Visit report: maker of assembly fixtures, sells through dealers.

They need a small guided air-powered lift module. It raises a locating pin or part nest on a round tool flange, straight up and down, without turning. They expect 400 a year.

**Ratings for their catalogue**
- Stroke 15 mm; nominal push 754 N at 6 bar; air from 1 to 10 bar.
- 3 kg of centred tooling, up to 500 mm/s.
- Tool screws get tightened in place, so the flange must hold 8 N m about its axis at rest. It may turn 0.25 degrees each way at most.

**What it fits**
- An existing angle bracket holds the guide end. The module's axis lies 26 mm from both bracket faces. The front leg takes four M6 screws on a 31 mm square. The left leg carries two 6 mm dowels on the centre line, 31 mm apart, level with the screw rows. Both legs end 12 mm above and below those rows. Air and switch connections must stay reachable below the bracket.
- Tool plates are 3 mm thick, with two M5 screws on a 31 mm circle and an 18 mm centring spigot.
- 4 mm air tube, and two 24 V controller inputs that report up and down.

**Room:** with the flange down, 150 mm high over everything, 75 wide and 95 deep, not counting loose tubes and leads. At most 1.4 kg, because fixtures are lifted on and off by hand.

**Surroundings:** an assembly hall with some swarf, filtered dry air, no silicone. The module works inside the fixture's guard, and the machine supplies the valves.

**Service:** dealers must be able to reseal it with hand tools and standard rings.

**Money:** factory cost around 220 dollars. We are a cylinder shop, at home with bar work, honing and seals. New tooling may take 4,000 dollars in all, and one fitter builds the lot.

# The design

**Thrust, and what happens at the stops**

754 N at 6 bar needs 754 / 0.6 = 1257 mm², which is a 40 mm bore. At 10 bar the same piston pushes 1257 N. A 16 mm rod leaves 633 N of pull at 6 bar.

The stroke ends are harder on the parts than the thrust. I estimate 0.39 kg of moving parts, so with the payload at 500 mm/s each stop takes ½ × 3.39 × 0.5² = 0.42 J. I allow 2800 N for the payload's pull on the ram at the upper stop, an estimate still to be tested. Scaled to all that moves, that is 2800 × 3.39 / 3 = 3.2 kN. With the 10 bar thrust added, a cover takes about 4.4 kN.

Air cushions would need a spear and a needle valve at each end, which costs money and length. I use two bought polyurethane rings, snapped into the piston's faces and standing 1 mm proud.

**A cylinder short enough**

A stock 40 mm compact cylinder is tempting, and with this stroke it is about 60 mm long. My stack is body 51, plate 13, guide housing 57, neck 3.5, flange 5, and 6 for a screw head on its washer: 135.5 mm. The stock cylinder would make it about 144.5, still within the 150 allowed. We make cylinders anyway, so we make this one.

The body is 6063-T6. Milling a port rib and T-slots from bar, 400 times a year, would eat the cost aim. One extrusion die gives the lobes, rib and three switch rails, and leaves sawing, drilling, boring, porting, honing and anodising. Turned 6061-T6 covers sit on shoulders behind standard circlips, so they need no screws, and pliers release them. The edge beyond a circlip groove is 2.95 mm long: 4400 / (π × 44.5 × 2.95) = 11 MPa in shear. Below a switch slot the wall at the cover seat is 2.5 mm: 1 × 21 / 2.5 = 8 MPa at 10 bar. A port's floor is only 1.3 mm thick, but 8.6 across: 0.75 × 1 × (4.3 / 1.3)² = 8 MPa.

The bore is honed to 40.04 mm, because hard anodising closes it, and polished to 40 H8. Each port reaches its chamber through a 2.5 mm passage beside the cover, where the piston seal never passes in use.

**Guiding the ram apart from the rod**

Tooling fixed straight to the piston rod would lean on one 8 mm bush and the piston ring. Guide rods on opposite sides of the cylinder would run into the bracket, whose faces are only 26 mm from the axis. So a separate 25 mm ram runs above the cylinder, in a housing 52 mm square, which puts both mounting faces at 26.

A ball bush for a 25 mm shaft is at least 35 mm outside. That leaves 8.5 mm of wall at most, and the dowel holes, drilled 9.7 deep, would break into it. Two flanged, PTFE-lined bushes need only a 28 mm bore. They sit 25 mm apart in one through bore, so they line up without a second set-up. At the top of the stroke 9 mm of the lower bush still bears.

The housing is 6061-T6. It holds about 105 cm³ of metal, 0.28 kg in aluminium and 0.82 kg in steel, and steel would break the mass limit. The ram is C45 with its journal induction hardened and ground. A steel-cased wiper keeps swarf out at the top.

Rod and ram must not fight over alignment. The rod pushes with its end face in a pocket of the ram and pulls through the head of a 10 mm shoulder screw. That leaves 0.35 mm of float sideways and 0.2 mm endways. Tightened to 8 N m, the M8 thread is preloaded to 8 / (0.2 × 0.008) = 5 kN, more than the 3.2 kN at the stop. The piston's M6 screw, at 7 N m, gets 5.8 kN.

**Stopping the turn**

A key inside the ram's 12.5 mm radius would see at least 640 N at 8 N m. I take it further out: a case-hardened key, screwed to the ram, slides in a way in the housing's back. At 20 mm from the axis the force is 400 N. One flat is 9.1 × 7.5 mm, so it carries 6 MPa. After coating, the key has 0.035 mm of play in all, and the ram has 0.04 mm in its bushes. Half of both at 20 mm gives 0.11 degrees each way.

The key's seat breaks the ram's surface, so it lies on a 24.4 mm waist on the one band that enters neither bush. A laser-cut cover closes the way.

**Joining cylinder and guide**

A 13 mm mild steel plate takes up the rod cover's boss and the ram's lower end. It centres the body on a 28 mm bore and the housing on a 37 mm spigot, and a 3 mm dowel clocks all three. In aluminium it would save about 0.14 kg; the mass limit lets me keep steel. As the ram rises, the space in the plate grows by π/4 × (25² − 16²) × 15 = 4.3 cm³, so the plate has a 3 mm breather. It draws in the hall's air, so it needs a filter against swarf, which isn't in the model yet.

Four M5 × 65 screws clamp the stack from the foot. At 3.5 N m each they give 14 kN, against about 3.2 kN that tries to part the joint at the lower stop.

**Switches, air and leads**

A magnet ring in the piston works two bought reed switches. A switch with its lead boot reaches 39 mm from the axis. One on each side would make 78 mm of width, over the 75. One on the back would make 96.5 mm of depth with the elbows, over the 95. Both therefore share the left rail, one on each side of its slot. End to end with their leads outward, the reeds would be 32 mm apart, too far for a 15 mm stroke.

Bought R1/8 elbows swivel to aim the tubes. The two-core leads end open for the machine's terminals.

**Building and resealing**

The fitter closes the rear cover, then drops in the piston and rod, then fits the front cover and tests at 12 bar, the piston seal's limit. Square nuts go into the rail before the plate covers its upper end. Plate and housing follow, then the ram, the key, the shoulder screw and the key's cover. Elbows and switches come last. All grease is silicone-free.

To reseal, the dealer lets all air out, also what the check valve traps, and takes off the tool plate, whose spigot covers the shoulder screw, then takes out that screw through the flange and the four stack screws from below. The cylinder drops away with its plate, while housing and ram stay in the bracket.

**Check against the brief**

The machine supplies the valves, and the notes in the model that follows say what the module needs of them. They ask for a throttle in each line and a check valve in the lower one; the hand release and quick-exhaust valves named below must still be added to them.

- Stroke 15 mm: met, 31 between the covers less 14 of piston and 2 of bumpers. Push: 754 N nominal at 6 bar, met before friction.
- 1 to 10 bar: strength met at 10 bar, 11 MPa in shear by the sums above, where 6063-T6 yields at about 100; smooth running at 1 bar to be tested.
- 3 kg at 500 mm/s: bumpers to be tested. The ports should pass 500 mm/s, but behind 1 m of 4 mm tube I expect about 300, so a long line alone misses the speed. Where that is too slow, the machine's lines get a quick-exhaust valve with its own throttle close to each port; on the lower line the check valve must sit between the two, or a raised load could drop. This adds cost and noise, and the speed must then be tested.
- 8 N m: met, 6 MPa on the key's flat and 400 × 10 / 27 mm³ = 150 MPa in its neck; its screw's preload adds 3750 / 23 mm² = 160, and the core yields at about 600. Turn: 0.11 degrees on nominal sizes. The 0.25 allowed leaves 0.1 mm more play, and the tolerances of key, way and bushes must be summed against that before release.
- Room: met, 135.5 high, 66 wide, 85 deep.
- Mass: about 1.25 kg by estimate, to be weighed.
- Bracket: fit met, faces at 26 and holes 31 apart. Its legs start 66 mm above the foot, and the connections end at 43. Grip to be tested: four M6 at 9 N m clamp 30 kN and hold 3.9 kN at a friction of 0.13, against an estimated 3.2 kN at the stop.
- Tool plate and tube: met. The M5 × 8 flange screws suit a 3 mm plate; thicker plates need longer ones.
- Up and down signals: to be tested. I estimate about 5 mT at each reed, which closes at 3.
- Silicone-free, and resealing the cylinder with hand tools: met. The O-rings are standard, 39 × 1.5 and 12 × 1.5; the piston and rod seals are bought by size. The ram's wiper is a press fit and takes more care to change.
- Cost and tooling: not costed. Parts, fitter's hours and die must be priced against the 220 and 4,000 dollars. The extrusion, circlips, bought bushes and plain bumpers serve them.

Weak spots, of which the first two stay open until the buyer confirms the valves: there is no brake, so without air the ram sinks unless the machine has a check valve. The lower line must therefore have one, pilot-operated and close to the module, with a hand release to let out the trapped air before anyone opens the cylinder. A stroke into an empty chamber could bring up to 754 × 0.015 = 11 J at 6 bar, more than the bumpers take, so the valve circuit must prevent it. The gap under the flange closes to 3.5 mm with 633 N, which is why the guard matters. The bracket may hide the sight window in the housing's front; I must ask whether its leg is open there.

design.py (build123d, millimetres) builds the pieces and their assembly, and ends with product, the parts list, where each made piece names the folder of its shop programs. Its other words: bodies: what moves as one, the first standing still; joins: how the copies of a body hold; joints: a tree, each at 0 in the pose drawn; flexible: thin and springy; stops: copies that meet at the end of a range; cables: drawn only; order: each copy with the way it comes from, and how far; show: about six seconds of the product at work; tube: a soft hose that may be pinched shut; part_of: the larger machine; in_place: wound, tied or threaded where it sits; carries: the load of its use; yearly: how many are made in a year; spec: the ratings, loads, sizes and flows of such a product; drives: what moves each axis; tools: tool points with their payload. Part 1 of 2:

FILE: design.py
"""Guided pneumatic lift module: compact cylinder 40 x 15, adapter plate, guide housing and ram with tool flange."""

import math

from build123d import *


SIDE = 52  # cylinder, plate and housing share this square
STROKE = 15
BORE = 40
EDGE = 0.4  # broken edges
LEAD = 0.5  # lead-in of bores and spigots
SMALL_LEAD = 0.3  # the same at dowel seats and short pilots
BURR = 0.2  # mouths under a narrow washer or shoulder, and of the ports
PLAY = 0.04  # off the diameter of a pilot or a running shaft
HARD_COAT_UM, COAT_ROOM = 25, 0.04  # hard anodising closes a bore or slot by its own thickness, so running fits are cut this much wider
TIGHT, CASE_TIGHT = 0.04, 0.08  # oversize of pressed bushes, and of the wiper's steel case
CAP_HEADS = {3: (5.5, 2.5), 4: (7, 3), 5: (8.5, 4)}  # ISO 4762: head diameter and key
BOLT_SQUARE = 40  # mounting holes of a 40 mm compact cylinder
BOLT_D, BOLT_PITCH, BOLT_L, BOLT_HOLE = 5, 0.8, 65, 5.5  # stack screws
DOWEL_D, DOWEL_L, DOWEL_AT = 3, 20, (13, 21.3)  # clocks body, plate and housing
DOWEL_TIGHT, DOWEL_SLIP, DOWEL_DEPTH = 2.97, 3.02, 4.5  # pressed in the plate, a slip fit in body and housing
RUN_OUT = 2  # pitches drilled below a blind thread
REAM_STOCK, REAM_RUN_OUT = 0.2, 0.6  # what a reamer takes, and the drilled depth below it
POINT = 140  # drill point

# Cylinder body
BODY_H = 51
HONED_D = BORE + COAT_ROOM  # honed to Ra 0.2, and 40 H8, Ra 0.4, once coated and polished
CORNER_D = 69  # the circle that cuts the corner lobes
LOBE_IN, LOBE_FOOT, WEB = 16, 13.5, 24  # a lobe's flat, its foot, and the wall between the lobes
RIB_W, RIB_OUT = 17, 32.5  # port rib
RAIL_W, RAIL_OUT = 14, 27  # switch rails
SLOT_W, SLOT_LIP, CHANNEL_W, CHANNEL_H = 3.4, 1.3, 6.2, 2.2  # T-slot for DIN 562 M3 square nuts
DIE_R = 0.5  # corners of the extrusion
BOLT_SINK_D, BOLT_SINK = 9, 7
SEAT_D, SEAT_DEPTH = 42, 10  # cover seats
SEAL_LEAD, SEAL_LEAD_R = 1, 0.35  # 20 degree lead-in for seals, wiper and bushes
RAMP_L, RAMP_R = 1.4, 0.5  # 20 degrees: leads a cover's O-ring into the mouth and out of the circlip groove, and the rod seal onto the rod
CLIP_GROOVE_D, CLIP_GROOVE_W = 44.5, 1.85
CLIP_T, CLIP_LUG, CLIP_B, CLIP_HOLE, CLIP_GAP = 1.75, 5.9, 4.1, 2.5, 7.1  # that circlip
PORT_Z = (10.5, 37.5)
PORT_D, PORT_PITCH, PORT_CORE = 9.73, 0.907, 8.6  # Rp1/8, ISO 7-1, which takes R1/8 and G1/8 studs
PORT_THREAD, PORT_DEPTH = 8.8, 10.2  # a bottoming tap leaves the 7.4 of full thread that ISO 7-1 asks
PASSAGE_D, PASSAGE_IN = 2.5, 11  # from each port into its chamber, this far from the body's end

# Covers, with their rings, bush and seal
COVER_T = 5.2
COVER_RING_ID, COVER_RING_CORD = 39, 1.5
COVER_GROOVE_D, COVER_GROOVE_W, COVER_LAND = 39.6, 2, 1.15  # the inner land is the narrow one; the outer bears on the circlip
BOSS_D = 28  # passes the circlip's lugs and centres the plate
REAR_BOSS_H, FRONT_COVER_H = 3, 13
FRONT_BOSS_H = FRONT_COVER_H - COVER_T
ROD_BUSH_OD, ROD_BUSH_L = 18, 8
ROD_HOLE = 16.4
ROD_SEAL_OD, ROD_SEAL_H, ROD_SEAL_GROOVE, ROD_SEAL_LIP = 22, 2.5, 3, 1

# Piston and rod
BUMPER_OD, BUMPER_ID, BUMPER_T, BUMPER_SINK = 30, 22, 2.5, 1.5
BUMPER_FOOT_D, BUMPER_FOOT = 31.4, 0.8  # snaps under the lip of the piston's recess
BUMPER_VENT_W, BUMPER_VENT = 3, 0.8  # notches that let the air under the resting piston
PISTON_Z = SEAT_DEPTH + BUMPER_T - BUMPER_SINK
PISTON_H = BODY_H - 2 * PISTON_Z - STROKE
PISTON_D, PISTON_CHAMFER = 39.5, 0.8
WEAR_AT, WEAR_ROOT, WEAR_W, WEAR_GROOVE = 1.4, 37, 2.5, 2.65
MAGNET_AT, MAGNET_ROOT, MAGNET_OD, MAGNET_W, MAGNET_GROOVE = 5.05, 31, 39, 3, 3.15
PISTON_SEAL_AT, PISTON_SEAL_ROOT, PISTON_SEAL_W, PISTON_SEAL_GROOVE = 9.2, 34, 2.4, 2.65
PISTON_SEAL_OVER = 0.4  # the free seal is this much wider than the bore, and narrower than its groove's root
PISTON_GROOVES = [(WEAR_AT, WEAR_ROOT, WEAR_GROOVE), (MAGNET_AT, MAGNET_ROOT, MAGNET_GROOVE), (PISTON_SEAL_AT, PISTON_SEAL_ROOT, PISTON_SEAL_GROOVE)]
WEAR_GAP, MAGNET_GAP = 1.5, 0.5  # both rings are split
ROD_D, ROD_L = 16, 41
ROD_PILOT = 6  # the rod's end lies this deep in the piston
PILOT_D, PILOT_L, PILOT_R = 12, 4.7, 0.8  # the rod's pilot bears with its end; its shoulder only closes the O-ring's seat
ROD_RING_CORD, ROD_RING_SEAT_D, ROD_RING_SEAT = 1.5, 14.4, 1.9
PISTON_SCREW_D, PISTON_SCREW_PITCH, PISTON_SCREW_L, PISTON_SCREW_HEAD, PISTON_SCREW_KEY = 6, 1, 16, 13.44, 4  # ISO 10642
PISTON_SCREW_HOLE, PISTON_SCREW_THREAD = 6.6, 12
ROD_END_D, ROD_END_L = 15, 5.3  # the flats lie on an end that passes the rod seal's lip without touching it
ROD_FLATS, ROD_FLATS_L, ROD_FLATS_LEAD = 13, 5, 0.6
ROD_THREAD_D, ROD_THREAD_PITCH, ROD_THREAD = 8, 1.25, 15
ROD_Z = PISTON_Z + PISTON_H - ROD_PILOT
ROD_TOP = ROD_Z + ROD_L

# Adapter plate
PLATE_T, PLATE_R = 13, 4
SPIGOT_D, SPIGOT_H = 37, 5
BREATHER_D, BREATHER_Z = 3, 8

# Guide housing
HOUSING_Z, HOUSING_H = BODY_H + PLATE_T, 57
HOUSING_TOP = HOUSING_Z + HOUSING_H
PATTERN, PATTERN_Z = 31, 29.5  # pitch and middle of the side holes
MOUNT_D, MOUNT_PITCH, MOUNT_THREAD = 6, 1, 12
SIDE_DOWEL_D, SIDE_DOWEL_DEPTH = 6, 8  # H7, for ISO 8734 dowels
WINDOW_W, WINDOW_L = 3.2, 12
BOLT_THREAD = 9.5
BUSH_OD, BUSH_L, BUSH_WALL, BUSH_FLANGE = 28, 11.5, 1.5, 35
BUSH_LEAD = BUSH_WALL  # clears the bend under a bush's flange
WIPER_H, WIPER_CASE, WIPER_MOUTH = 4, 0.8, 30
LOWER_RECESS, UPPER_RECESS = SPIGOT_H + BUSH_WALL + 0.1, WIPER_H + BUSH_WALL

# Guide key: screwed tight to the ram, it slides in a way in the housing's back and lets the flange turn 0.1 degree each way
WAY_Z = 29  # midway between the bushes
WAY_W, WAY_L, WAY_R, WAY_FLOOR = 12, 34, 3.5, 16  # H7 across; the floor's distance from the axis
NECK_SLOT_W, NECK_SLOT_L = 9.5, 25  # from the way into the bore; the key's neck stays 1.4 from each bush
KEY_PLAY = 0.02  # off the flats, beside the room for the coat
KEY_W = WAY_W - COAT_ROOM - KEY_PLAY
KEY_D, KEY_H, KEY_NECK_D, KEY_NECK_L, KEY_R = 15, 7.5, 7, 6.5, 0.8
KEY_L = KEY_NECK_L + KEY_H
KEY_FLOOR, KEY_SEAT_PLAY = 10, 0.1  # its seat in the ram: the floor, from the axis, and room for what hardening moves; the screw clamps it there
KEY_SCREW_D, KEY_SCREW_PITCH, KEY_SCREW_L, KEY_SCREW_HOLE, KEY_SINK_D, KEY_SINK = 4, 0.7, 14, 4.3, 8.6, 4.2
LID_W, LID_L, LID_R, LID_T = 30, 40, 7, 1.52  # the key's cover keeps grease in, and dirt and fingers out
LID_RECESS, LID_GAP = 1.6, 0.2
LID_SCREW_D, LID_SCREW_PITCH, LID_SCREW_L, LID_SCREW_HOLE, LID_THREAD, LID_SCREWS_APART = 3, 0.5, 6, 3.4, 6, 20
LID_SCREW_HEAD_D, LID_SCREW_HEAD, LID_SCREW_KEY = 5.7, 1.65, 2  # ISO 7380

# Ram
RAM_D, NECK_H = 25, 3.5
FLANGE_D, FLANGE_T = 41, 5
TOOL_CIRCLE, TOOL_SCREW_D, TOOL_SCREW_PITCH, TOOL_SCREW_L = 31, 5, 0.8, 8  # screws for a 3 mm tool plate (a thicker one takes its thickness plus 5 to 7)
POCKET_W, POCKET_L, POCKET_R, POCKET_DEPTH = 13.7, 16, 3.5, 4.5  # takes the rod's flats
RAM_Z = ROD_TOP - POCKET_DEPTH
RAM_L = HOUSING_TOP + NECK_H + FLANGE_T - RAM_Z
UNDERCUT_D, UNDERCUT_W = 24.4, 1.3  # run-out for the grinding wheel
COUPLING_D, COUPLING_L, COUPLING_HOLE, END_PLAY = 10, 50, 11, 0.2  # ISO 7379 shoulder screw
COUPLING_THREAD, COUPLING_NECK_D, COUPLING_NECK, COUPLING_HEAD_D, COUPLING_HEAD, COUPLING_KEY = 13, 6.25, 2.8, 16, 7, 5
TOOL_PILOT_D = 18  # H7, centres the tooling
HEAD_SEAT = POCKET_DEPTH + COUPLING_L - END_PLAY
ROOT_R = 0.75  # floors of pocket and pilot, against quench cracks
KEY_Z = HOUSING_Z + WAY_Z - STROKE / 2 - RAM_Z  # the key's seat lies on the one band of the ram that enters neither bush
WAIST_D, WAIST_L, WAIST_RAMP = 24.4, 8.2, 0.8  # sinks that seat's edge below the wiper's lip
KEY_MOUTH = 11.7  # where the seat's countersink begins, from the axis
LOCK_WASHER_OD, LOCK_WASHER_ID, LOCK_WASHER_T = 9, 5.3, 1  # ribbed safety washer, drawn pressed flat and smooth

# Elbows and tubes
SEALANT_D, SEALANT_H = 10.6, 1.5  # the stud's PTFE coat is drawn only where it stands out of the port
ELBOW_HEX, ELBOW_HEX_D, ELBOW_HEX_H = 10, 11.2, 4.5
ELBOW_THREAD = 6.5  # R1/8, ISO 7; its taper of 1 in 16 is drawn straight
ELBOW_D, ELBOW_NECK_D, ELBOW_AXIS, ELBOW_REACH = 10, 8.5, 18.5, 17
ELBOW_ORIFICE, ELBOW_SWIVEL_D, ELBOW_SWIVEL_L = 2.8, 6, 5
COLLAR_D, COLLAR_T, COLLAR_GAP = 9.8, 1.8, 0.5
SLEEVE_D, SLEEVE_L, BARB_D, BARB_L = 6, 4, 6.8, 1  # the collar's collet
TUBE_D, TUBE_BORE, TUBE_STOP, TUBE_OUT = 4, 2.5, 5, 11
TUBE_BEND_R, TUBE_BEND = 8, 70
TUBE_IN = ELBOW_REACH + COLLAR_GAP + COLLAR_T - TUBE_STOP
ELBOW_OUTLET = Location((0, 0, ELBOW_AXIS), (0, 90, 0))

# Reed switches and leads
SWITCH_L, SWITCH_W, SWITCH_H, SWITCH_OFF = 22, 8, 8, 3  # the block stands this far beside the slot
SWITCH_Z = (20, 29)
REED_AT = 6  # the reed's middle, from the block's end with the lead
EAR_L, EAR_T = 8, 5
BOOT_AT, BOOT_D, BOOT_L = 7.5, 4.8, 4
BOOT_Y = SWITCH_OFF + SWITCH_W / 2
SWITCH_R, LAMP_R, SWITCH_GAP = 0.7, 1.2, 0.2
SWITCH_SCREW_D, SWITCH_SCREW_L, NUT_W, NUT_T = 3, 8, 5.5, 1.8
CABLE_D = 3.4
TIE_W, TIE_T, TIE_HEAD = 2.5, 0.8, 3.4

UP = (Align.CENTER, Align.CENTER, Align.MIN)
DOWN = (Align.CENTER, Align.CENTER, Align.MAX)
BOLTS = [(i * BOLT_SQUARE / 2, j * BOLT_SQUARE / 2) for i, j in ((1, 1), (-1, 1), (-1, -1), (1, -1))]
ROWS = (PATTERN_Z - PATTERN / 2, PATTERN_Z + PATTERN / 2)
MOUNTS = [(i * PATTERN / 2, z) for z in ROWS for i in (-1, 1)]
TOOL_SCREWS = [(0, i * TOOL_CIRCLE / 2) for i in (-1, 1)]
LID_SCREWS = [(i * LID_SCREWS_APART / 2, 0) for i in (-1, 1)]
PASSAGE_Z = (PASSAGE_IN, BODY_H - PASSAGE_IN)
CLIP_Z = SEAT_DEPTH - COVER_T  # inner face of a circlip, from the body's end


def turned(outline):
    """The half section of a round piece, from its (diameter, z) corners."""
    with BuildSketch(Plane.XZ) as section:
        with BuildLine():
            Polyline([(d / 2, z) for d, z in outline], close=True)
        make_face()
    return section.sketch


def point(d):
    return d / 2 / math.tan(math.radians(POINT / 2))


def blind_hole(d, depth, drill, drilled, mouth=EDGE):
    """A tapped or reamed hole down from z = 0, with its countersink and the drill's run-out."""
    with BuildPart() as hole:
        revolve(turned([(0, 0), (d + 2 * mouth, 0), (d, -mouth), (d, -depth), (drill, -depth), (drill, -drilled), (0, -drilled - point(drill))]), Axis.Z)
    return hole.part


def tapped_hole(d, pitch, depth, mouth=EDGE):
    return blind_hole(d, depth, round(d - pitch, 1), depth + RUN_OUT * pitch, mouth)


def reamed_hole(d, depth):
    return blind_hole(d, depth, round(d - REAM_STOCK, 1), depth + REAM_RUN_OUT, SMALL_LEAD)


def ring(outer, inner, height, split=0):
    with BuildPart() as part:
        Cylinder(outer / 2, height, align=UP)
        Hole(inner / 2)
        if split:
            with Locations(Location((0, outer / 2, height / 2), (0, 30, 0))):
                Box(split, outer / 2, 3 * height, mode=Mode.SUBTRACT)
    return part.part


def o_ring(bore, cord):
    with BuildPart() as part:
        Torus((bore + cord) / 2, cord / 2)
    return part.part


def cap_screw(d, length):
    head, key = CAP_HEADS[d]
    with BuildPart() as screw:
        Cylinder(head / 2, d, align=UP)
        chamfer(screw.edges().sort_by(Axis.Z)[-1], 0.09 * d)
        Cylinder(d / 2, length, align=DOWN)
        chamfer(screw.faces().sort_by(Axis.Z)[0].edges(), 0.12 * d)
        with BuildSketch(Plane.XY.offset(d)):
            RegularPolygon(key / 2, 6, major_radius=False)
        extrude(amount=-0.55 * d, mode=Mode.SUBTRACT)
    return screw.part


def body_section():
    """The extrusion: four corner lobes, the port rib in front and a switch rail on each other side."""
    with BuildSketch() as section:
        Rectangle(SIDE, SIDE)
        Circle(CORNER_D / 2, mode=Mode.INTERSECT)
        with PolarLocations(0, 4):
            Polygon((SIDE / 2, LOBE_IN), (WEB, LOBE_FOOT), (WEB, -LOBE_FOOT), (SIDE / 2, -LOBE_IN), align=None, mode=Mode.SUBTRACT)
        Rectangle(RIB_W, RIB_OUT, align=(Align.CENTER, Align.MAX))
        with PolarLocations(RAIL_OUT, 3, 0, 270):
            Rectangle(RAIL_OUT / 2, RAIL_W, align=(Align.MAX, Align.CENTER))
            Rectangle(SLOT_LIP, SLOT_W, align=(Align.MAX, Align.CENTER), mode=Mode.SUBTRACT)
        with PolarLocations(RAIL_OUT - SLOT_LIP, 3, 0, 270):
            Rectangle(CHANNEL_H, CHANNEL_W, align=(Align.MAX, Align.CENTER), mode=Mode.SUBTRACT)
        fillet(section.vertices(), DIE_R)
    return section.sketch


def body_end():
    """(diameter, depth) of either end of the bore: ramp, circlip groove, ramp, cover seat, lead-in."""
    mouth = SEAT_D + 2 * RAMP_R
    return [(mouth, 0), (SEAT_D, RAMP_L), (SEAT_D, CLIP_Z - CLIP_GROOVE_W), (CLIP_GROOVE_D, CLIP_Z - CLIP_GROOVE_W), (CLIP_GROOVE_D, CLIP_Z), (mouth, CLIP_Z), (SEAT_D, CLIP_Z + RAMP_L),
            (SEAT_D, SEAT_DEPTH), (HONED_D + 2 * SEAL_LEAD_R, SEAT_DEPTH), (HONED_D, SEAT_DEPTH + SEAL_LEAD)]


def make_cylinder_body():
    section = body_section()
    bore = turned([(0, 0), *body_end(), *[(d, BODY_H - z) for d, z in reversed(body_end())], (0, BODY_H)])
    dowel_seat = reamed_hole(DOWEL_SLIP, DOWEL_DEPTH)
    with BuildPart() as body:
        extrude(section, BODY_H)
        revolve(bore, Axis.Z, mode=Mode.SUBTRACT)
        for end in (Plane.XY.offset(BODY_H), Plane.XY.reverse()):
            with Locations(end), Locations(*BOLTS):
                CounterBoreHole(BOLT_HOLE / 2, BOLT_SINK_D / 2, BOLT_SINK, BODY_H)
        with Locations((*DOWEL_AT, BODY_H)):
            add(dowel_seat, mode=Mode.SUBTRACT)
        with Locations(Plane.XZ.offset(RIB_OUT)):
            with Locations(*[(0, z) for z in PORT_Z]):
                CounterSinkHole(PORT_D / 2, PORT_D / 2 + BURR, PORT_THREAD, 90)
                Cylinder(PORT_CORE / 2, PORT_DEPTH, align=DOWN, mode=Mode.SUBTRACT)
            with Locations(*[(0, z) for z in PASSAGE_Z]):
                Cylinder(PASSAGE_D / 2, RIB_OUT, align=DOWN, mode=Mode.SUBTRACT)
    return body.part


def cover_rim(boss_h):
    """(diameter, z) of a cover's outside, from its inner face over the O-ring groove to the end of its boss."""
    d, boss, groove, top = SEAT_D - PLAY, BOSS_D - PLAY, COVER_LAND, COVER_T + boss_h
    return [(d - 2 * SMALL_LEAD, 0), (d, SMALL_LEAD), (d, groove), (COVER_GROOVE_D, groove), (COVER_GROOVE_D, groove + COVER_GROOVE_W), (d, groove + COVER_GROOVE_W), (d, COVER_T),
            (boss, COVER_T), (boss, top - LEAD), (boss - 2 * LEAD, top)]


def make_rear_cover():
    outside = turned([(0, 0), *cover_rim(REAR_BOSS_H), (0, COVER_T + REAR_BOSS_H)])
    with BuildPart() as cover:
        revolve(outside, Axis.Z)
    return cover.part


def make_front_cover():
    outside = turned([(0, 0), *cover_rim(FRONT_BOSS_H), (0, FRONT_COVER_H)])
    bush_seat = turned([(0, 0), (ROD_BUSH_OD + 2 * SEAL_LEAD_R, 0), (ROD_BUSH_OD, SEAL_LEAD), (ROD_BUSH_OD, ROD_BUSH_L), (0, ROD_BUSH_L)])
    with BuildPart() as cover:
        revolve(outside, Axis.Z)
        revolve(bush_seat, Axis.Z, mode=Mode.SUBTRACT)
        Hole(ROD_HOLE / 2)
        with Locations((0, 0, FRONT_COVER_H - ROD_SEAL_LIP)):
            Cylinder(ROD_SEAL_OD / 2, ROD_SEAL_GROOVE, align=DOWN, mode=Mode.SUBTRACT)
    return cover.part


def rod_seat():
    """(diameter, depth under the piston's top) of the O-ring's seat and the rod's pilot bore."""
    step = BUMPER_SINK + ROD_RING_SEAT
    return [(ROD_RING_SEAT_D + 2 * SMALL_LEAD, BUMPER_SINK), (ROD_RING_SEAT_D, BUMPER_SINK + SMALL_LEAD), (ROD_RING_SEAT_D, step), (PILOT_D, step), (PILOT_D, ROD_PILOT)]


def make_piston():
    floor = PISTON_H - BUMPER_SINK
    seat = turned([(0, floor), *[(d, PISTON_H - z) for d, z in rod_seat()], (0, PISTON_H - ROD_PILOT)])
    with BuildPart() as piston:
        Cylinder(PISTON_D / 2, PISTON_H, align=UP)
        chamfer(piston.edges().filter_by(GeomType.CIRCLE), PISTON_CHAMFER)
        for z, root, width in PISTON_GROOVES:
            with BuildSketch(Plane.XY.offset(z)):
                Circle(BORE / 2)
                Circle(root / 2, mode=Mode.SUBTRACT)
            extrude(amount=width, mode=Mode.SUBTRACT)
        with Locations(Plane.XY.offset(floor), Plane.XY.offset(BUMPER_SINK).reverse()):
            Cylinder(BUMPER_OD / 2, BUMPER_SINK, align=UP, mode=Mode.SUBTRACT)
            Cylinder(BUMPER_FOOT_D / 2, BUMPER_FOOT, align=UP, mode=Mode.SUBTRACT)
        revolve(seat, Axis.Z, mode=Mode.SUBTRACT)
        with Locations(Plane.XY.offset(BUMPER_SINK).reverse()):
            CounterSinkHole(PISTON_SCREW_HOLE / 2, PISTON_SCREW_HEAD / 2, PISTON_H, 90)
    return piston.part


def make_piston_rod():
    d, pilot = ROD_D - PLAY, PILOT_D - PLAY
    outside = turned([(0, 0), (pilot - 2 * SMALL_LEAD, 0), (pilot, SMALL_LEAD), (pilot, PILOT_L), (d - 2 * SMALL_LEAD, PILOT_L), (d, PILOT_L + SMALL_LEAD),
                      (d, ROD_L - ROD_END_L - RAMP_L), (ROD_END_D, ROD_L - ROD_END_L), (ROD_END_D, ROD_L - LEAD), (ROD_END_D - 2 * LEAD, ROD_L), (0, ROD_L)])
    coupling_thread, piston_thread = tapped_hole(ROD_THREAD_D, ROD_THREAD_PITCH, ROD_THREAD, BURR), tapped_hole(PISTON_SCREW_D, PISTON_SCREW_PITCH, PISTON_SCREW_THREAD, BURR)
    with BuildPart() as rod:
        revolve(outside, Axis.Z)
        fillet(rod.faces().filter_by(Plane.XY).sort_by(Axis.Z)[1].inner_wires()[0].edges(), PILOT_R)
        with Locations((0, 0, ROD_L)):
            add(coupling_thread, mode=Mode.SUBTRACT)
        with Locations(Plane.XY.reverse()):
            add(piston_thread, mode=Mode.SUBTRACT)
        with BuildSketch(Plane.XZ), Locations((ROD_FLATS / 2, ROD_L)):
            Polygon((-ROD_FLATS_LEAD, 0), (0, -ROD_FLATS_LEAD), (0, -ROD_FLATS_L), (ROD_D, -ROD_FLATS_L), (ROD_D, 0), align=None)
            mirror(about=Plane.YZ)
        extrude(amount=ROD_D, both=True, mode=Mode.SUBTRACT)
    return rod.part


def make_adapter_plate():
    top = PLATE_T + SPIGOT_H
    bore = turned([(0, 0), (BOSS_D + 2 * LEAD, 0), (BOSS_D, LEAD), (BOSS_D, top - LEAD), (BOSS_D + 2 * LEAD, top), (0, top)])
    with BuildPart() as plate:
        with BuildSketch():
            RectangleRounded(SIDE, SIDE, PLATE_R)
        extrude(amount=PLATE_T)
        chamfer(plate.edges().filter_by(Plane.XY), EDGE)
        Cylinder((SPIGOT_D - PLAY) / 2, top, align=UP)
        chamfer(plate.faces().sort_by(Axis.Z)[-1].edges(), LEAD)
        revolve(bore, Axis.Z, mode=Mode.SUBTRACT)
        with Locations((0, 0, PLATE_T)):
            with Locations(*BOLTS):
                CounterSinkHole(BOLT_HOLE / 2, BOLT_HOLE / 2 + EDGE, counter_sink_angle=90)
            with Locations(DOWEL_AT):
                CounterSinkHole(DOWEL_TIGHT / 2, DOWEL_TIGHT / 2 + SMALL_LEAD, counter_sink_angle=90)
        with BuildSketch(Plane.YZ), Locations((0, BREATHER_Z)):
            Circle(BREATHER_D / 2)
        extrude(amount=-SIDE / 2, mode=Mode.SUBTRACT)
    return plate.part


def make_guide_housing():
    lower = [(SPIGOT_D + 2 * LEAD, 0), (SPIGOT_D, LEAD), (SPIGOT_D, LOWER_RECESS), (BUSH_OD + 2 * BUSH_LEAD, LOWER_RECESS), (BUSH_OD, LOWER_RECESS + BUSH_LEAD)]
    upper = [(BUSH_OD, UPPER_RECESS + BUSH_LEAD), (BUSH_OD + 2 * BUSH_LEAD, UPPER_RECESS), (SPIGOT_D, UPPER_RECESS), (SPIGOT_D, LEAD), (SPIGOT_D + 2 * LEAD, 0)]
    bore = turned([(0, 0), *lower, *[(d, HOUSING_H - z) for d, z in upper], (0, HOUSING_H)])
    mount, side_dowel = tapped_hole(MOUNT_D, MOUNT_PITCH, MOUNT_THREAD), reamed_hole(SIDE_DOWEL_D, SIDE_DOWEL_DEPTH)
    bolt, dowel_seat = tapped_hole(BOLT_D, BOLT_PITCH, BOLT_THREAD), reamed_hole(DOWEL_SLIP, DOWEL_DEPTH)
    lid_thread = tapped_hole(LID_SCREW_D, LID_SCREW_PITCH, LID_THREAD, BURR)
    back = Plane((0, SIDE / 2, WAY_Z), (1, 0, 0), (0, 1, 0))
    with BuildPart() as housing:
        with BuildSketch() as square:
            Rectangle(SIDE, SIDE)
            chamfer(square.vertices(), EDGE)
        extrude(amount=HOUSING_H)
        chamfer(housing.edges().filter_by(Plane.XY), EDGE)
        revolve(bore, Axis.Z, mode=Mode.SUBTRACT)
        with Locations(Plane.XZ.offset(SIDE / 2)), Locations(*MOUNTS):
            add(mount, mode=Mode.SUBTRACT)
        with BuildSketch(Plane.XZ), Locations((0, PATTERN_Z)):  # sight window and vent
            SlotOverall(WINDOW_L, WINDOW_W, rotation=90)
        extrude(amount=SIDE / 2, mode=Mode.SUBTRACT)
        with Locations(*[Location((-SIDE / 2, 0, z), (0, -90, 0)) for z in ROWS]):
            add(side_dowel, mode=Mode.SUBTRACT)
        with BuildSketch(back):  # the key's way, with its cover's recess and threads
            RectangleRounded(LID_W + 2 * LID_GAP, LID_L + 2 * LID_GAP, LID_R + LID_GAP)
        extrude(amount=-LID_RECESS, mode=Mode.SUBTRACT)
        with BuildSketch(back):
            RectangleRounded(WAY_W, WAY_L, WAY_R)
        extrude(amount=WAY_FLOOR - SIDE / 2, mode=Mode.SUBTRACT)
        chamfer(housing.faces().filter_by(Plane.XZ).sort_by(Axis.Y)[-2].inner_wires()[0].edges(), SMALL_LEAD)
        with BuildSketch(back):
            SlotOverall(NECK_SLOT_L, NECK_SLOT_W, rotation=90)
        extrude(amount=-SIDE / 2, mode=Mode.SUBTRACT)
        with Locations(back.offset(-LID_RECESS)), Locations(*LID_SCREWS):
            add(lid_thread, mode=Mode.SUBTRACT)
        with Locations(*[Location((x, y, 0), (180, 0, 0)) for x, y in BOLTS]):
            add(bolt, mode=Mode.SUBTRACT)
        with Locations(Location((*DOWEL_AT, 0), (180, 0, 0))):
            add(dowel_seat, mode=Mode.SUBTRACT)
    return housing.part


def make_ram():
    d, under = RAM_D - PLAY, RAM_L - FLANGE_T
    low, high = KEY_Z - WAIST_L / 2, KEY_Z + WAIST_L / 2
    outside = turned([(0, 0), (d - 2 * SEAL_LEAD_R, 0), (d, SEAL_LEAD), (d, low - WAIST_RAMP), (WAIST_D, low), (WAIST_D, high), (d, high + WAIST_RAMP),
                      (d, under - UNDERCUT_W), (UNDERCUT_D, under - UNDERCUT_W), (UNDERCUT_D, under), (FLANGE_D - 2 * EDGE, under), (FLANGE_D, under + EDGE),
                      (FLANGE_D, RAM_L - EDGE), (FLANGE_D - 2 * EDGE, RAM_L), (0, RAM_L)])
    bore = turned([(0, 0), (COUPLING_HOLE, 0), (COUPLING_HOLE, HEAD_SEAT), (TOOL_PILOT_D, HEAD_SEAT), (TOOL_PILOT_D, RAM_L - LEAD), (TOOL_PILOT_D + 2 * LEAD, RAM_L), (0, RAM_L)])
    with BuildPart() as ram:
        revolve(outside, Axis.Z)
        with BuildSketch():
            RectangleRounded(POCKET_W, POCKET_L, POCKET_R)
        extrude(amount=POCKET_DEPTH, mode=Mode.SUBTRACT)
        fillet(ram.faces().filter_by(Plane.XY).sort_by(Axis.Z)[1].edges(), ROOT_R)
        chamfer(ram.faces().sort_by(Axis.Z)[0].inner_wires()[0].edges(), LEAD)
        revolve(bore, Axis.Z, mode=Mode.SUBTRACT)
        fillet(ram.faces().filter_by(Plane.XY).sort_by_distance((0, 0, HEAD_SEAT))[0].outer_wire().edges(), ROOT_R)
        with Locations(Location((0, RAM_D / 2, KEY_Z), (-90, 0, 0))):  # the key's seat and thread
            CounterSinkHole(KEY_NECK_D / 2, KEY_NECK_D / 2 + RAM_D / 2 - KEY_MOUTH, RAM_D / 2 - KEY_FLOOR, 90)
            Cylinder(KEY_SCREW_D / 2, RAM_D / 2, align=DOWN, mode=Mode.SUBTRACT)
        with Locations((0, 0, RAM_L)), Locations(*TOOL_SCREWS):
            CounterSinkHole(TOOL_SCREW_D / 2, TOOL_SCREW_D / 2 + BURR, FLANGE_T, 90)
    return ram.part


def make_guide_key():
    neck = KEY_NECK_D - KEY_SEAT_PLAY
    outside = turned([(0, 0), (neck - 2 * SMALL_LEAD, 0), (neck, SMALL_LEAD), (neck, KEY_NECK_L), (KEY_D - 2 * LEAD, KEY_NECK_L), (KEY_D, KEY_NECK_L + LEAD),
                      (KEY_D, KEY_L - SMALL_LEAD), (KEY_D - 2 * SMALL_LEAD, KEY_L), (0, KEY_L)])
    with BuildPart() as key:
        revolve(outside, Axis.Z)
        fillet(key.faces().filter_by(Plane.XY).sort_by(Axis.Z)[1].inner_wires()[0].edges(), KEY_R)
        Box(KEY_W, 2 * KEY_D, KEY_L, align=UP, mode=Mode.INTERSECT)
        with Locations((0, 0, KEY_L)):
            CounterBoreHole(KEY_SCREW_HOLE / 2, KEY_SINK_D / 2, KEY_SINK)
        fillet(key.faces().filter_by(Plane.XY).sort_by(Axis.Z)[-2].outer_wire().edges(), KEY_R)
    return key.part


def make_key_cover():
    with BuildPart() as cover:
        with BuildSketch():
            RectangleRounded(LID_W, LID_L, LID_R)
            with Locations(*LID_SCREWS):
                Circle(LID_SCREW_HOLE / 2, mode=Mode.SUBTRACT)
        extrude(amount=LID_T)
    return cover.part


def make_guide_bush():
    foot = BUSH_WALL - BUSH_L
    section = turned([(RAM_D, foot), (BUSH_OD - 0.5, foot), (BUSH_OD + TIGHT, foot + 0.6), (BUSH_OD + TIGHT, 0), (BUSH_FLANGE, 0), (BUSH_FLANGE, BUSH_WALL), (RAM_D, BUSH_WALL)])
    with BuildPart() as bush:  # the rolled strip's joint is left out
        revolve(section, Axis.Z)
        fillet(bush.faces().sort_by(Axis.Z)[-1].inner_wires()[0].edges(), 0.9 * BUSH_WALL)
    return bush.part


def make_rod_bush():
    with BuildPart() as bush:  # the rolled strip's joint is left out
        Cylinder((ROD_BUSH_OD + TIGHT) / 2, ROD_BUSH_L, align=UP)
        Hole(ROD_D / 2)
        chamfer(bush.edges().filter_by(GeomType.CIRCLE), BURR)
    return bush.part


def make_bumper():
    section = turned([(BUMPER_ID, 0), (BUMPER_FOOT_D - 2 * LEAD, 0), (BUMPER_FOOT_D, LEAD), (BUMPER_FOOT_D, BUMPER_FOOT), (BUMPER_OD, BUMPER_FOOT), (BUMPER_OD, BUMPER_T), (BUMPER_ID, BUMPER_T)])
    with BuildPart() as bumper:
        revolve(section, Axis.Z)
        with Locations((0, 0, BUMPER_T)), PolarLocations(BUMPER_OD / 2, 4):
            Box(BUMPER_OD / 2, BUMPER_VENT_W, BUMPER_VENT, align=DOWN, mode=Mode.SUBTRACT)
    return bumper.part


def make_wiper_case():
    with BuildPart() as case:
        Cylinder((SPIGOT_D + CASE_TIGHT) / 2, WIPER_H, align=UP)
        fillet(case.edges().sort_by(Axis.Z)[0], WIPER_CASE)
        with Locations((0, 0, WIPER_CASE)):
            Cylinder(SPIGOT_D / 2 - WIPER_CASE, WIPER_H - 2 * WIPER_CASE, align=UP, mode=Mode.SUBTRACT)
            Cylinder(WIPER_MOUTH / 2, WIPER_H, align=UP, mode=Mode.SUBTRACT)
        Hole(BUSH_OD / 2)
    return case.part


def make_wiper():
    rim, top = SPIGOT_D - 2 * WIPER_CASE, WIPER_H - WIPER_CASE
    section = turned([(BUSH_OD, WIPER_CASE), (rim, WIPER_CASE), (rim, top), (WIPER_MOUTH, top), (WIPER_MOUTH - 1, top - 1), (RAM_D + 1, WIPER_H), (RAM_D - 0.4, WIPER_H),
                      (RAM_D - 0.4, WIPER_H - 0.6)])
    with BuildPart() as wiper:
        revolve(section, Axis.Z)
    return wiper.part


def make_piston_seal():
    """A waisted ring that presses lightly; its two beads hold grease between them."""
    inner, outer, half = PISTON_SEAL_ROOT - PISTON_SEAL_OVER, BORE + PISTON_SEAL_OVER, PISTON_SEAL_W / 2
    side = [(inner, half - 0.3), (inner + 0.6, half), (inner + 2, half), (inner + 3, half / 2), (outer - 3, half / 2), (outer - 2, half), (outer - 1, half), (outer, half - 0.5), (outer, half - 0.8)]
    section = turned([*side, (BORE, 0), *[(d, -z) for d, z in reversed(side)]])
    with BuildPart() as seal:
        revolve(section, Axis.Z)
    return seal.part


def make_rod_seal():
    mid = (ROD_D + ROD_SEAL_OD) / 2
    section = turned([(ROD_D + 0.2, 0), (ROD_SEAL_OD - 0.2, 0), (ROD_SEAL_OD + 0.6, 0.4 - ROD_SEAL_H), (ROD_SEAL_OD - 0.4, -ROD_SEAL_H), (mid + 1.6, -ROD_SEAL_H), (mid, -ROD_SEAL_H / 2),
                      (mid - 1.6, -ROD_SEAL_H), (ROD_D + 0.4, -ROD_SEAL_H), (ROD_D - 0.6, 0.4 - ROD_SEAL_H)])
    with BuildPart() as seal:
        revolve(section, Axis.Z)
    return seal.part


def make_circlip():
    outer = CLIP_GROOVE_D / 2
    reach, across = outer - CLIP_LUG + CLIP_HOLE, CLIP_GAP / 2 + CLIP_HOLE
    turn = math.asin(across / reach)
    with BuildPart() as clip:
        with BuildSketch() as flat:
            Circle(outer + CLIP_B)
            with Locations((0, -0.2 * CLIP_B)):
                Circle(outer - 0.8 * CLIP_B, mode=Mode.SUBTRACT)
            with Locations(Rotation(0, 0, math.degrees(turn))), Locations((-CLIP_GAP / 4, -outer)):
                Rectangle(2 * CLIP_HOLE + CLIP_GAP / 2, 2 * CLIP_LUG)
            mirror(about=Plane.YZ)
            Circle(outer, mode=Mode.INTERSECT)
            Rectangle(CLIP_GAP, 2 * outer, align=(Align.CENTER, Align.MAX), mode=Mode.SUBTRACT)
            fillet(flat.vertices(), 0.2 * CLIP_B)
            with Locations(*[(side * across, -reach * math.cos(turn)) for side in (-1, 1)]):
                Circle(CLIP_HOLE / 2, mode=Mode.SUBTRACT)
        extrude(amount=CLIP_T)
    return clip.part


def make_dowel():
    with BuildPart() as pin:
        Cylinder(DOWEL_D / 2, DOWEL_L, align=UP)
        chamfer(pin.edges().filter_by(GeomType.CIRCLE), 0.3)
    return pin.part


def make_piston_screw():
    d, tip = PISTON_SCREW_D, 0.6 * PISTON_SCREW_PITCH
    section = turned([(0, 0), (PISTON_SCREW_HEAD, 0), (d, (d - PISTON_SCREW_HEAD) / 2), (d, tip - PISTON_SCREW_L), (d - 2 * tip, -PISTON_SCREW_L), (0, -PISTON_SCREW_L)])
    with BuildPart() as screw:
        revolve(section, Axis.Z)
        with BuildSketch():
            RegularPolygon(PISTON_SCREW_KEY / 2, 6, major_radius=False)
        extrude(amount=-0.4 * d, mode=Mode.SUBTRACT)
    return screw.part


def make_coupling_screw():
    top = COUPLING_L + COUPLING_HEAD
    section = turned([(0, -COUPLING_THREAD), (ROD_THREAD_D - 1.5, -COUPLING_THREAD), (ROD_THREAD_D, 0.75 - COUPLING_THREAD), (ROD_THREAD_D, -COUPLING_NECK), (COUPLING_NECK_D, -COUPLING_NECK),
                      (COUPLING_NECK_D, 0), (COUPLING_D - 0.4, 0), (COUPLING_D, 0.2), (COUPLING_D, COUPLING_L), (COUPLING_HEAD_D, COUPLING_L), (COUPLING_HEAD_D, top - 0.6), (COUPLING_HEAD_D - 1.2, top), (0, top)])
    with BuildPart() as screw:
        revolve(section, Axis.Z)
        with BuildSketch(Plane.XY.offset(top)):
            RegularPolygon(COUPLING_KEY / 2, 6, major_radius=False)
        extrude(amount=-0.6 * COUPLING_HEAD, mode=Mode.SUBTRACT)
    return screw.part


def make_cover_screw():
    with BuildPart() as screw:
        with BuildSketch(Plane.XZ):
            with BuildLine():
                stem = Polyline((LID_SCREW_HEAD_D / 2, 0.25), (LID_SCREW_HEAD_D / 2, 0), (LID_SCREW_D / 2, 0), (LID_SCREW_D / 2, -LID_SCREW_L), (0, -LID_SCREW_L),
                                (0, LID_SCREW_HEAD), (0.6 * LID_SCREW_KEY, LID_SCREW_HEAD))
                RadiusArc(stem @ 1, stem @ 0, LID_SCREW_D)
            make_face()
        revolve(axis=Axis.Z)
        chamfer(screw.faces().sort_by(Axis.Z)[0].edges(), 0.12 * LID_SCREW_D)
        with BuildSketch(Plane.XY.offset(LID_SCREW_HEAD)):
            RegularPolygon(LID_SCREW_KEY / 2, 6, major_radius=False)
        extrude(amount=-0.6 * LID_SCREW_HEAD, mode=Mode.SUBTRACT)
    return screw.part


def make_lock_washer():
    return ring(LOCK_WASHER_OD, LOCK_WASHER_ID, LOCK_WASHER_T)


def make_elbow_stud():
    with BuildPart() as stud:
        with BuildSketch():
            RegularPolygon(ELBOW_HEX / 2, 6, major_radius=False)
            Circle(ELBOW_HEX_D / 2, mode=Mode.INTERSECT)
        extrude(amount=ELBOW_HEX_H)
        Cylinder(PORT_D / 2, ELBOW_THREAD, align=DOWN)
        chamfer(stud.faces().sort_by(Axis.Z)[0].edges(), 0.6 * PORT_PITCH)
        Cylinder(ELBOW_SWIVEL_D / 2, ELBOW_HEX_H + ELBOW_SWIVEL_L, align=UP)
        Hole(ELBOW_ORIFICE / 2)
    return stud.part


def make_elbow_body():
    shoulder = ELBOW_AXIS - 0.7 * ELBOW_D
    stem = turned([(0, ELBOW_HEX_H), (ELBOW_D, ELBOW_HEX_H), (ELBOW_D, shoulder), (ELBOW_NECK_D, shoulder + 1.5), (ELBOW_NECK_D, ELBOW_AXIS), (0, ELBOW_AXIS)])
    socket = turned([(0, 0), (ELBOW_NECK_D, 0), (ELBOW_NECK_D, TUBE_STOP), (ELBOW_D, TUBE_STOP + 2), (ELBOW_D, ELBOW_REACH - LEAD), (ELBOW_D - 2 * LEAD, ELBOW_REACH), (0, ELBOW_REACH)])
    with BuildPart() as body:
        revolve(stem, Axis.Z)
        revolve(ELBOW_OUTLET * socket, Axis((0, 0, ELBOW_AXIS), (1, 0, 0)))
        with Locations((0, 0, ELBOW_AXIS)):
            Sphere(ELBOW_NECK_D / 2 + 0.2)
        Cylinder(ELBOW_SWIVEL_D / 2, ELBOW_HEX_H + ELBOW_SWIVEL_L, align=UP, mode=Mode.SUBTRACT)
        Cylinder(ELBOW_ORIFICE / 2, ELBOW_AXIS + ELBOW_ORIFICE / 2, align=UP, mode=Mode.SUBTRACT)
        with Locations(ELBOW_OUTLET):
            Cylinder(TUBE_BORE / 2, ELBOW_REACH, align=UP, mode=Mode.SUBTRACT)
            with Locations((0, 0, ELBOW_REACH)):
                Cylinder(TUBE_D / 2, ELBOW_REACH - TUBE_STOP, align=DOWN, mode=Mode.SUBTRACT)
                Cylinder(SLEEVE_D / 2, SLEEVE_L, align=DOWN, mode=Mode.SUBTRACT)
            with Locations((0, 0, ELBOW_REACH - SLEEVE_L + BARB_L)):
                Cylinder(BARB_D / 2, BARB_L + COLLAR_GAP, align=DOWN, mode=Mode.SUBTRACT)
    return body.part


def make_elbow_collar():
    with BuildPart() as collar:
        with Locations(ELBOW_OUTLET):
            with Locations((0, 0, ELBOW_REACH + COLLAR_GAP)):
                Cylinder(COLLAR_D / 2, COLLAR_T, align=UP)
            chamfer(collar.faces().sort_by(Axis.X)[-1].edges(), 0.3)
            with Locations((0, 0, ELBOW_REACH - SLEEVE_L)):
                Cylinder(SLEEVE_D / 2, SLEEVE_L + COLLAR_GAP, align=UP)
                Cylinder(BARB_D / 2, BARB_L, align=UP)
            Cylinder((TUBE_D - 2 * TIGHT) / 2, 2 * ELBOW_REACH, align=UP, mode=Mode.SUBTRACT)
    return collar.part


def make_lower_tube():
    return ring(TUBE_D, TUBE_BORE, TUBE_IN + TUBE_OUT)


def make_upper_tube():
    with BuildPart() as tube:
        with BuildLine(Plane.XZ) as way:
            Line((0, 0), (0, TUBE_IN))
            JernArc((0, TUBE_IN), (0, 1), TUBE_BEND_R, TUBE_BEND)
        with BuildSketch():
            Circle(TUBE_D / 2)
            Circle(TUBE_BORE / 2, mode=Mode.SUBTRACT)
        sweep(path=way.wire())
    return tube.part


def make_reed_switch():
    """z = 0 lies on the rail and x runs along it; the ear's tongue rides in the slot."""
    with BuildPart() as switch:
        with Locations((0, BOOT_Y, WEB - RAIL_OUT + SWITCH_GAP)):
            Box(SWITCH_L, SWITCH_W, SWITCH_H + RAIL_OUT - WEB - SWITCH_GAP, align=UP)
        fillet(switch.edges(), SWITCH_R)
        Box(2 * SWITCH_L, RAIL_W + 2 * SWITCH_GAP, SWITCH_H, align=DOWN, mode=Mode.SUBTRACT)
        with Locations((0, SWITCH_GAP - SWITCH_OFF, 0)):
            Box(EAR_L, SWITCH_OFF + RAIL_W / 2, EAR_T, align=(Align.CENTER, Align.MIN, Align.MIN))
        Box(EAR_L, SLOT_W - SWITCH_GAP, SLOT_LIP - SWITCH_GAP, align=DOWN)
        Hole(SLOT_W / 2)
        with Locations((-BOOT_AT, BOOT_Y, SWITCH_H - 0.3)):  # lamp
            Sphere(LAMP_R)
    return switch.part


def make_lead_boot():
    with BuildPart() as boot:
        with Locations((BOOT_AT, BOOT_Y, SWITCH_H)):
            Cone(BOOT_D / 2, CABLE_D / 2 + 0.3, BOOT_L, align=UP)
    return boot.part


def make_square_nut():
    with BuildPart() as nut:
        Box(NUT_W, NUT_W, NUT_T, align=DOWN)
        chamfer(nut.edges().filter_by(Axis.X), 0.2)
        Hole(SWITCH_SCREW_D / 2)
    return nut.part


def make_cable_tie():
    with BuildPart() as tie:
        Cylinder(CABLE_D / 2 + TIE_T, TIE_W)
        with Locations((CABLE_D / 2 + TIE_HEAD / 2, 0, 0)):
            Box(TIE_HEAD, TIE_HEAD, TIE_W + 1)
        fillet(tie.faces().sort_by(Axis.X)[-1].edges(), LEAD)
        Hole(CABLE_D / 2)
    return tie.part

# Places
FLIP = (180, 0, 0)
FLANGE_Z = RAM_Z + RAM_L
FRONT_COVER_Z = BODY_H - SEAT_DEPTH
COVER_RING_AT = COVER_LAND + COVER_GROOVE_W / 2
KEY = Location((0, KEY_FLOOR, RAM_Z + KEY_Z), (-90, 0, 0))
LID = Location((0, SIDE / 2 - LID_RECESS, HOUSING_Z + WAY_Z), (-90, 0, 0))
PORTS = [Location((0, -RIB_OUT, z), (90, 0, 0)) for z in PORT_Z]
ELBOWS = [port * Pos(0, 0, SEALANT_H) for port in PORTS]
TUBES = [elbow * ELBOW_OUTLET * Pos(0, 0, TUBE_STOP) for elbow in ELBOWS]
SWITCHES = [Location(Plane((-RAIL_OUT, 0, z), (0, 0, way), (-1, 0, 0))) for z, way in zip(SWITCH_Z, (-1, 1))]
BOOTS = [tuple((switch * Pos(BOOT_AT, BOOT_Y, SWITCH_H + BOOT_L)).position) for switch in SWITCHES]
LEADS = [[(BOOTS[0], (-1, 0, 0)), ((-49, 2, 12), (-0.5, 0.85, 0)), ((-55, 16, 12), (-0.3, 1, 0)), ((-60, 38, 13), (-0.2, 1, 0.1))],
         [(BOOTS[1], (-1, 0, 0)), ((-53, -1, 32), (-0.85, -0.25, -0.4)), ((-66, 0, 27), (-1, 0.3, -0.25)), ((-81, 13, 28), (-0.5, 0.8, 0.2))]]
TIES = [Location(Plane(lead[1][0], Vector(head) - Vector(head).project_to_line(Vector(lead[1][1])), lead[1][1])) for lead, head in zip(LEADS, ((-1, -1, 0), (0, 0, 1)))]

if __name__ == "__main__":
    cover_ring, bumper = o_ring(COVER_RING_ID, COVER_RING_CORD), make_bumper()
    circlip, guide_bush = make_circlip(), make_guide_bush()
    assembly = Compound(children=[
        Location((0, 0, 0)) * make_cylinder_body(),  # Cylinder body-1
        Location((0, 0, SEAT_DEPTH), FLIP) * make_rear_cover(),  # Rear cover-1
        Location((0, 0, FRONT_COVER_Z)) * make_front_cover(),  # Front cover-1
        Location((0, 0, SEAT_DEPTH - COVER_RING_AT)) * cover_ring,  # Cover O-ring-1
        Location((0, 0, FRONT_COVER_Z + COVER_RING_AT)) * cover_ring,  # Cover O-ring-2
        Location((0, 0, CLIP_Z - CLIP_T)) * circlip,  # Circlip-1
        Location((0, 0, BODY_H - CLIP_Z)) * circlip,  # Circlip-2
        Location((0, 0, PISTON_Z + BUMPER_SINK), FLIP) * bumper,  # Bumper-1
        Location((0, 0, PISTON_Z + PISTON_H - BUMPER_SINK)) * bumper,  # Bumper-2
        Location((0, 0, FRONT_COVER_Z)) * make_rod_bush(),  # Rod bush-1
        Location((0, 0, FRONT_COVER_Z + FRONT_COVER_H - ROD_SEAL_LIP)) * make_rod_seal(),  # Rod seal-1
        Location((0, 0, PISTON_Z)) * make_piston(),  # Piston-1
        Location((0, 0, PISTON_Z + WEAR_AT)) * ring(BORE - 2 * PLAY, WEAR_ROOT, WEAR_W, WEAR_GAP),  # Wear ring-1
        Location((0, 0, PISTON_Z + MAGNET_AT)) * ring(MAGNET_OD, MAGNET_ROOT, MAGNET_W, MAGNET_GAP),  # Magnet ring-1
        Location((0, 0, PISTON_Z + PISTON_SEAL_AT + PISTON_SEAL_GROOVE / 2)) * make_piston_seal(),  # Piston seal-1
        Location((0, 0, PISTON_Z + PISTON_H - BUMPER_SINK - ROD_RING_SEAT / 2)) * o_ring(PILOT_D, ROD_RING_CORD),  # Rod O-ring-1
        Location((0, 0, ROD_Z)) * make_piston_rod(),  # Piston rod-1
        Location((0, 0, PISTON_Z + BUMPER_SINK), FLIP) * make_piston_screw(),  # Piston screw-1
        Location((0, 0, BODY_H)) * make_adapter_plate(),  # Adapter plate-1
        Location((*DOWEL_AT, BODY_H + (PLATE_T - DOWEL_L) / 2)) * make_dowel(),  # Dowel-1
        Location((0, 0, HOUSING_Z)) * make_guide_housing(),  # Guide housing-1
        Location((0, 0, HOUSING_Z + LOWER_RECESS), FLIP) * guide_bush,  # Guide bush-1
        Location((0, 0, HOUSING_TOP - UPPER_RECESS)) * guide_bush,  # Guide bush-2
        Location((0, 0, HOUSING_TOP - WIPER_H)) * make_wiper_case(),  # Wiper case-1
        Location((0, 0, HOUSING_TOP - WIPER_H)) * make_wiper(),  # Wiper-1
        *[Location((x, y, BOLT_SINK), FLIP) * cap_screw(BOLT_D, BOLT_L) for x, y in BOLTS],  # Stack screw
        Location((0, 0, RAM_Z)) * make_ram(),  # Ram-1
        Location((0, 0, ROD_TOP)) * make_coupling_screw(),  # Coupling screw-1
        KEY * make_guide_key(),  # Guide key-1
        KEY * Pos(0, 0, KEY_L - KEY_SINK) * cap_screw(KEY_SCREW_D, KEY_SCREW_L),  # Key screw-1
        LID * make_key_cover(),  # Key cover-1
        *[LID * Pos(x, y, LID_T) * make_cover_screw() for x, y in LID_SCREWS],  # Cover screw
        *[Location((x, y, FLANGE_Z)) * make_lock_washer() for x, y in TOOL_SCREWS],  # Lock washer
        *[Location((x, y, FLANGE_Z + LOCK_WASHER_T)) * cap_screw(TOOL_SCREW_D, TOOL_SCREW_L) for x, y in TOOL_SCREWS],  # Flange screw
        *[place * ring(SEALANT_D, PORT_D, SEALANT_H) for place in PORTS],  # Thread seal
        *[place * make_elbow_stud() for place in ELBOWS],  # Elbow stud
        *[place * make_elbow_body() for place in ELBOWS],  # Elbow body
        *[place * make_elbow_collar() for place in ELBOWS],  # Elbow collar
        TUBES[0] * make_lower_tube(),  # Lower air tube-1
        TUBES[1] * Rot(0, 0, -90) * make_upper_tube(),  # Upper air tube-1
        *[place * make_reed_switch() for place in SWITCHES],  # Reed switch
        *[place * make_lead_boot() for place in SWITCHES],  # Lead boot
        *[place * Pos(0, 0, -SLOT_LIP) * make_square_nut() for place in SWITCHES],  # Square nut
        *[place * Pos(0, 0, EAR_T) * cap_screw(SWITCH_SCREW_D, SWITCH_SCREW_L) for place in SWITCHES],  # Switch screw
        *[place * make_cable_tie() for place in TIES],  # Cable tie
    ])


def thread(male, d, pitch, start, end):
    return {"male": male, "d": d, "pitch": pitch, "from": list(start), "to": list(end)}


def put(*copies, way=(0, 0, 1), travel=30):
    return {"put": list(copies), "from": list(way), "travel": travel}


def sprung(*copies):
    return {"put": list(copies), "in_place": "opened"}


ELBOW = "push-in long elbow R1/8 with thread sealant, 4 mm tube, swivelling, 10 bar"
WIPER = "steel-cased rod wiper 25 x 37 x 4, polyurethane lip"
SWITCH = f"rail-mount reed switch, two-wire, normally open, with lamp, closes at 3 mT, senses {REED_AT} mm from the lead's end, 24 V DC 0.2 A, IP67"
BELOW, FRONT, BACK, LEFT, RIGHT = (0, 0, -1), (0, -1, 0), (0, 1, 0), (-1, 0, 0), (1, 0, 0)
BAR, MOST_BAR = 6, 10
PUSH, MOST_PUSH = (round(math.pi / 4 * BORE**2 * bar / 10) for bar in (BAR, MOST_BAR))
PAYLOAD_KG = 3
STOP_PULL = 2800  # the payload's pull on the ram when the upper bumper stops it at full speed
KEY_TORQUE = 8  # N m about the ram: the tightening of the coupling screw or a flange screw
MOUTHS = [list((tube * Pos(0, 0, TUBE_IN)).position) for tube in TUBES]

product = {
    "name": "Guided pneumatic lift module 40 x 15",
    "yearly": 400,
    # It stands by itself, and works inside the fixture's guard: the gap under the flange closes to 3.5 with 633 N.
    "part_of": "assembly fixture",
    "pieces": {
        "Cylinder body": {"folder": "cylinder_body", "material": "aluminium 6063-T6", "finish": "aluminium"},
        "Rear cover": {"folder": "rear_cover", "material": "aluminium 6061-T6", "finish": "aluminium"},
        "Front cover": {"folder": "front_cover", "material": "aluminium 6061-T6", "finish": "aluminium"},
        "Piston": {"folder": "piston", "material": "aluminium 6061-T6", "finish": "aluminium"},
        "Piston rod": {"folder": "piston_rod", "material": "stainless steel 420", "finish": "stainless steel",
                       "threads": [thread(False, PISTON_SCREW_D, PISTON_SCREW_PITCH, (0, 0, 0), (0, 0, PISTON_SCREW_THREAD)), thread(False, ROD_THREAD_D, ROD_THREAD_PITCH, (0, 0, ROD_L), (0, 0, ROD_L - ROD_THREAD))]},
        "Adapter plate": {"folder": "adapter_plate", "material": "mild steel S235", "finish": "blackened steel"},
        "Guide housing": {"folder": "guide_housing", "material": "aluminium 6061-T6", "finish": "aluminium"},
        "Ram": {"folder": "ram", "material": "steel C45", "finish": "blackened steel"},
        "Guide key": {"folder": "guide_key", "material": "case-hardening steel 16MnCr5", "finish": "blackened steel"},
        "Key cover": {"folder": "key_cover", "material": "aluminium 5052-H32", "finish": "aluminium"},
        "Cover O-ring": {"bought": "ORING 39x1.5", "material": "rubber NBR"},
        "Rod O-ring": {"bought": "ORING 12x1.5", "material": "rubber NBR"},
        "Piston seal": {"bought": "double-acting pneumatic piston seal 40 x 34 x 2.4, waisted profile, NBR 70 Shore A, 12 bar, 1 m/s", "material": "rubber NBR", "finish": "black rubber", "grams": 1},
        "Rod seal": {"bought": "pneumatic rod seal 16 x 22 x 2.5, polyurethane U-cup, 16 bar", "material": "polyurethane rubber", "finish": "blue rubber", "grams": 0.5},
        "Wiper": {"bought": WIPER, "material": "polyurethane rubber", "finish": "black rubber", "grams": 1.3},
        "Wiper case": {"bought": WIPER, "material": "steel DC01", "finish": "zinc steel", "grams": 6.9},
        "Bumper": {"bought": "snap-in cushion ring 30 x 22 x 2.5, polyurethane 90 Shore A", "material": "polyurethane rubber", "finish": "amber rubber", "grams": 1},
        "Wear ring": {"bought": "split piston guide ring 40 x 37 x 2.5, PTFE with 25% graphite", "material": "PTFE", "finish": "dark grey plastic", "grams": 0.9, "flexible": True},
        "Magnet ring": {"bought": "split piston magnet ring 39 x 31 x 3, rubber-bonded neodymium (NdFeB), Br 0.6 T, magnetised along", "material": "rubber-bonded neodymium", "finish": "dark grey rubber", "grams": 7},
        "Circlip": {"bought": "bore circlip DIN 472 42 x 1.75, groove 44.5 x 1.85", "material": "spring steel", "finish": "blackened spring steel", "grams": 5.4},
        "Rod bush": {"bought": "wrapped composite bush 16 x 18 x 8", "material": "mild steel strip with sintered bronze and PTFE lining", "finish": "tin-plated steel", "grams": 3.2},
        "Guide bush": {"bought": "flanged composite bush 25 x 28 x 11.5, flange 35", "material": "mild steel strip with sintered bronze and PTFE lining", "finish": "tin-plated steel", "grams": 14.67},
        "Dowel": {"bought": "hardened dowel pin 3 m6 x 20, steel, ISO 8734", "material": "hardened steel, 60 HRC", "finish": "ground steel", "grams": 1.1},
        "Piston screw": {"bought": "ISO10642 M6x16", "finish": "blackened steel"},
        "Stack screw": {"bought": "ISO4762 M5x65", "finish": "blackened steel"},
        "Flange screw": {"bought": "ISO4762 M5x8", "finish": "blackened steel"},
        "Key screw": {"bought": "ISO4762 M4x14", "finish": "blackened steel"},
        "Cover screw": {"bought": "ISO7380 M3x6", "finish": "blackened steel"},
        "Switch screw": {"bought": "ISO4762 M3x8", "finish": "blackened steel"},
        "Lock washer": {"bought": "ribbed safety washer VS 5, 5.3 x 9 x 1", "material": "spring steel", "finish": "blackened steel", "grams": 0.3},
        "Square nut": {"bought": "square nut M3, DIN 562, 5.5 x 1.8", "material": "zinc steel", "finish": "zinc steel", "grams": 0.3, "threads": [thread(False, SWITCH_SCREW_D, 0.5, (0, 0, 0), (0, 0, -NUT_T))]},
        "Coupling screw": {"bought": "shoulder screw 10 x 50, M8, ISO 7379, 12.9", "material": "alloy steel 12.9", "finish": "blackened steel", "grams": 45.1,
                           "threads": [thread(True, ROD_THREAD_D, ROD_THREAD_PITCH, (0, 0, -COUPLING_NECK), (0, 0, -COUPLING_THREAD))]},
        "Thread seal": {"bought": ELBOW, "material": "PTFE", "finish": "white plastic", "grams": 0.05},
        "Elbow stud": {"bought": ELBOW, "material": "brass", "finish": "nickel", "grams": 7, "threads": [thread(True, PORT_D, PORT_PITCH, (0, 0, 0), (0, 0, -ELBOW_THREAD))]},
        "Elbow body": {"bought": ELBOW, "material": "pbt", "finish": "black plastic", "grams": 2.8},
        "Elbow collar": {"bought": ELBOW, "material": "pom", "finish": "blue plastic", "grams": 0.2},
        "Lower air tube": {"bought": "polyurethane air tube 4 x 2.5, 10 bar", "material": "TPU", "finish": "black plastic", "grams": 0.2, "tube": TUBE_D},
        "Upper air tube": {"bought": "polyurethane air tube 4 x 2.5, 10 bar", "material": "TPU", "finish": "black plastic", "grams": 0.2, "tube": TUBE_D},
        "Reed switch": {"bought": SWITCH, "material": "pbt", "finish": "black plastic", "grams": 4},
        "Lead boot": {"bought": SWITCH, "material": "PVC", "finish": "grey plastic", "grams": 0.1},
        "Cable tie": {"bought": "cable tie 2.5 x 100, nylon, 80 N", "material": "pa66", "finish": "black plastic", "grams": 0.1, "flexible": True},
    },
    "bodies": {"frame": [],
               "ram": ["Piston-1", "Bumper-1", "Bumper-2", "Wear ring-1", "Magnet ring-1", "Piston seal-1", "Rod O-ring-1", "Piston rod-1", "Piston screw-1",
                       "Ram-1", "Guide key-1", "Key screw-1", "Coupling screw-1", "Lock washer-1", "Lock washer-2", "Flange screw-1", "Flange screw-2"]},
    "joins": [["Bumper-1", "Piston-1", "snap"], ["Bumper-2", "Piston-1", "snap"], ["Rod bush-1", "Front cover-1", "press"],
              ["Dowel-1", "Adapter plate-1", "press"], ["Guide bush-1", "Guide housing-1", "press"], ["Guide bush-2", "Guide housing-1", "press"], ["Wiper case-1", "Guide housing-1", "press"],
              ["Circlip-1", "Cylinder body-1", "snap"], ["Circlip-2", "Cylinder body-1", "snap"],
              ["Elbow collar-1", "Elbow body-1", "snap"], ["Elbow collar-2", "Elbow body-2", "snap"],
              ["Lower air tube-1", "Elbow collar-1", "press"], ["Upper air tube-1", "Elbow collar-2", "press"]],  # the collet's teeth grip the tube until the collar is pushed
    "joints": [{"name": "lift", "type": "slide", "on": "frame", "moves": "ram", "at": [0, 0, HOUSING_Z + PATTERN_Z], "axis": [0, 0, 1], "range": [0, STROKE]}],
    "stops": [{"joint": "lift", "at": 0, "between": ["Bumper-1", "Rear cover-1"]}, {"joint": "lift", "at": STROKE, "between": ["Bumper-2", "Front cover-1"]}],
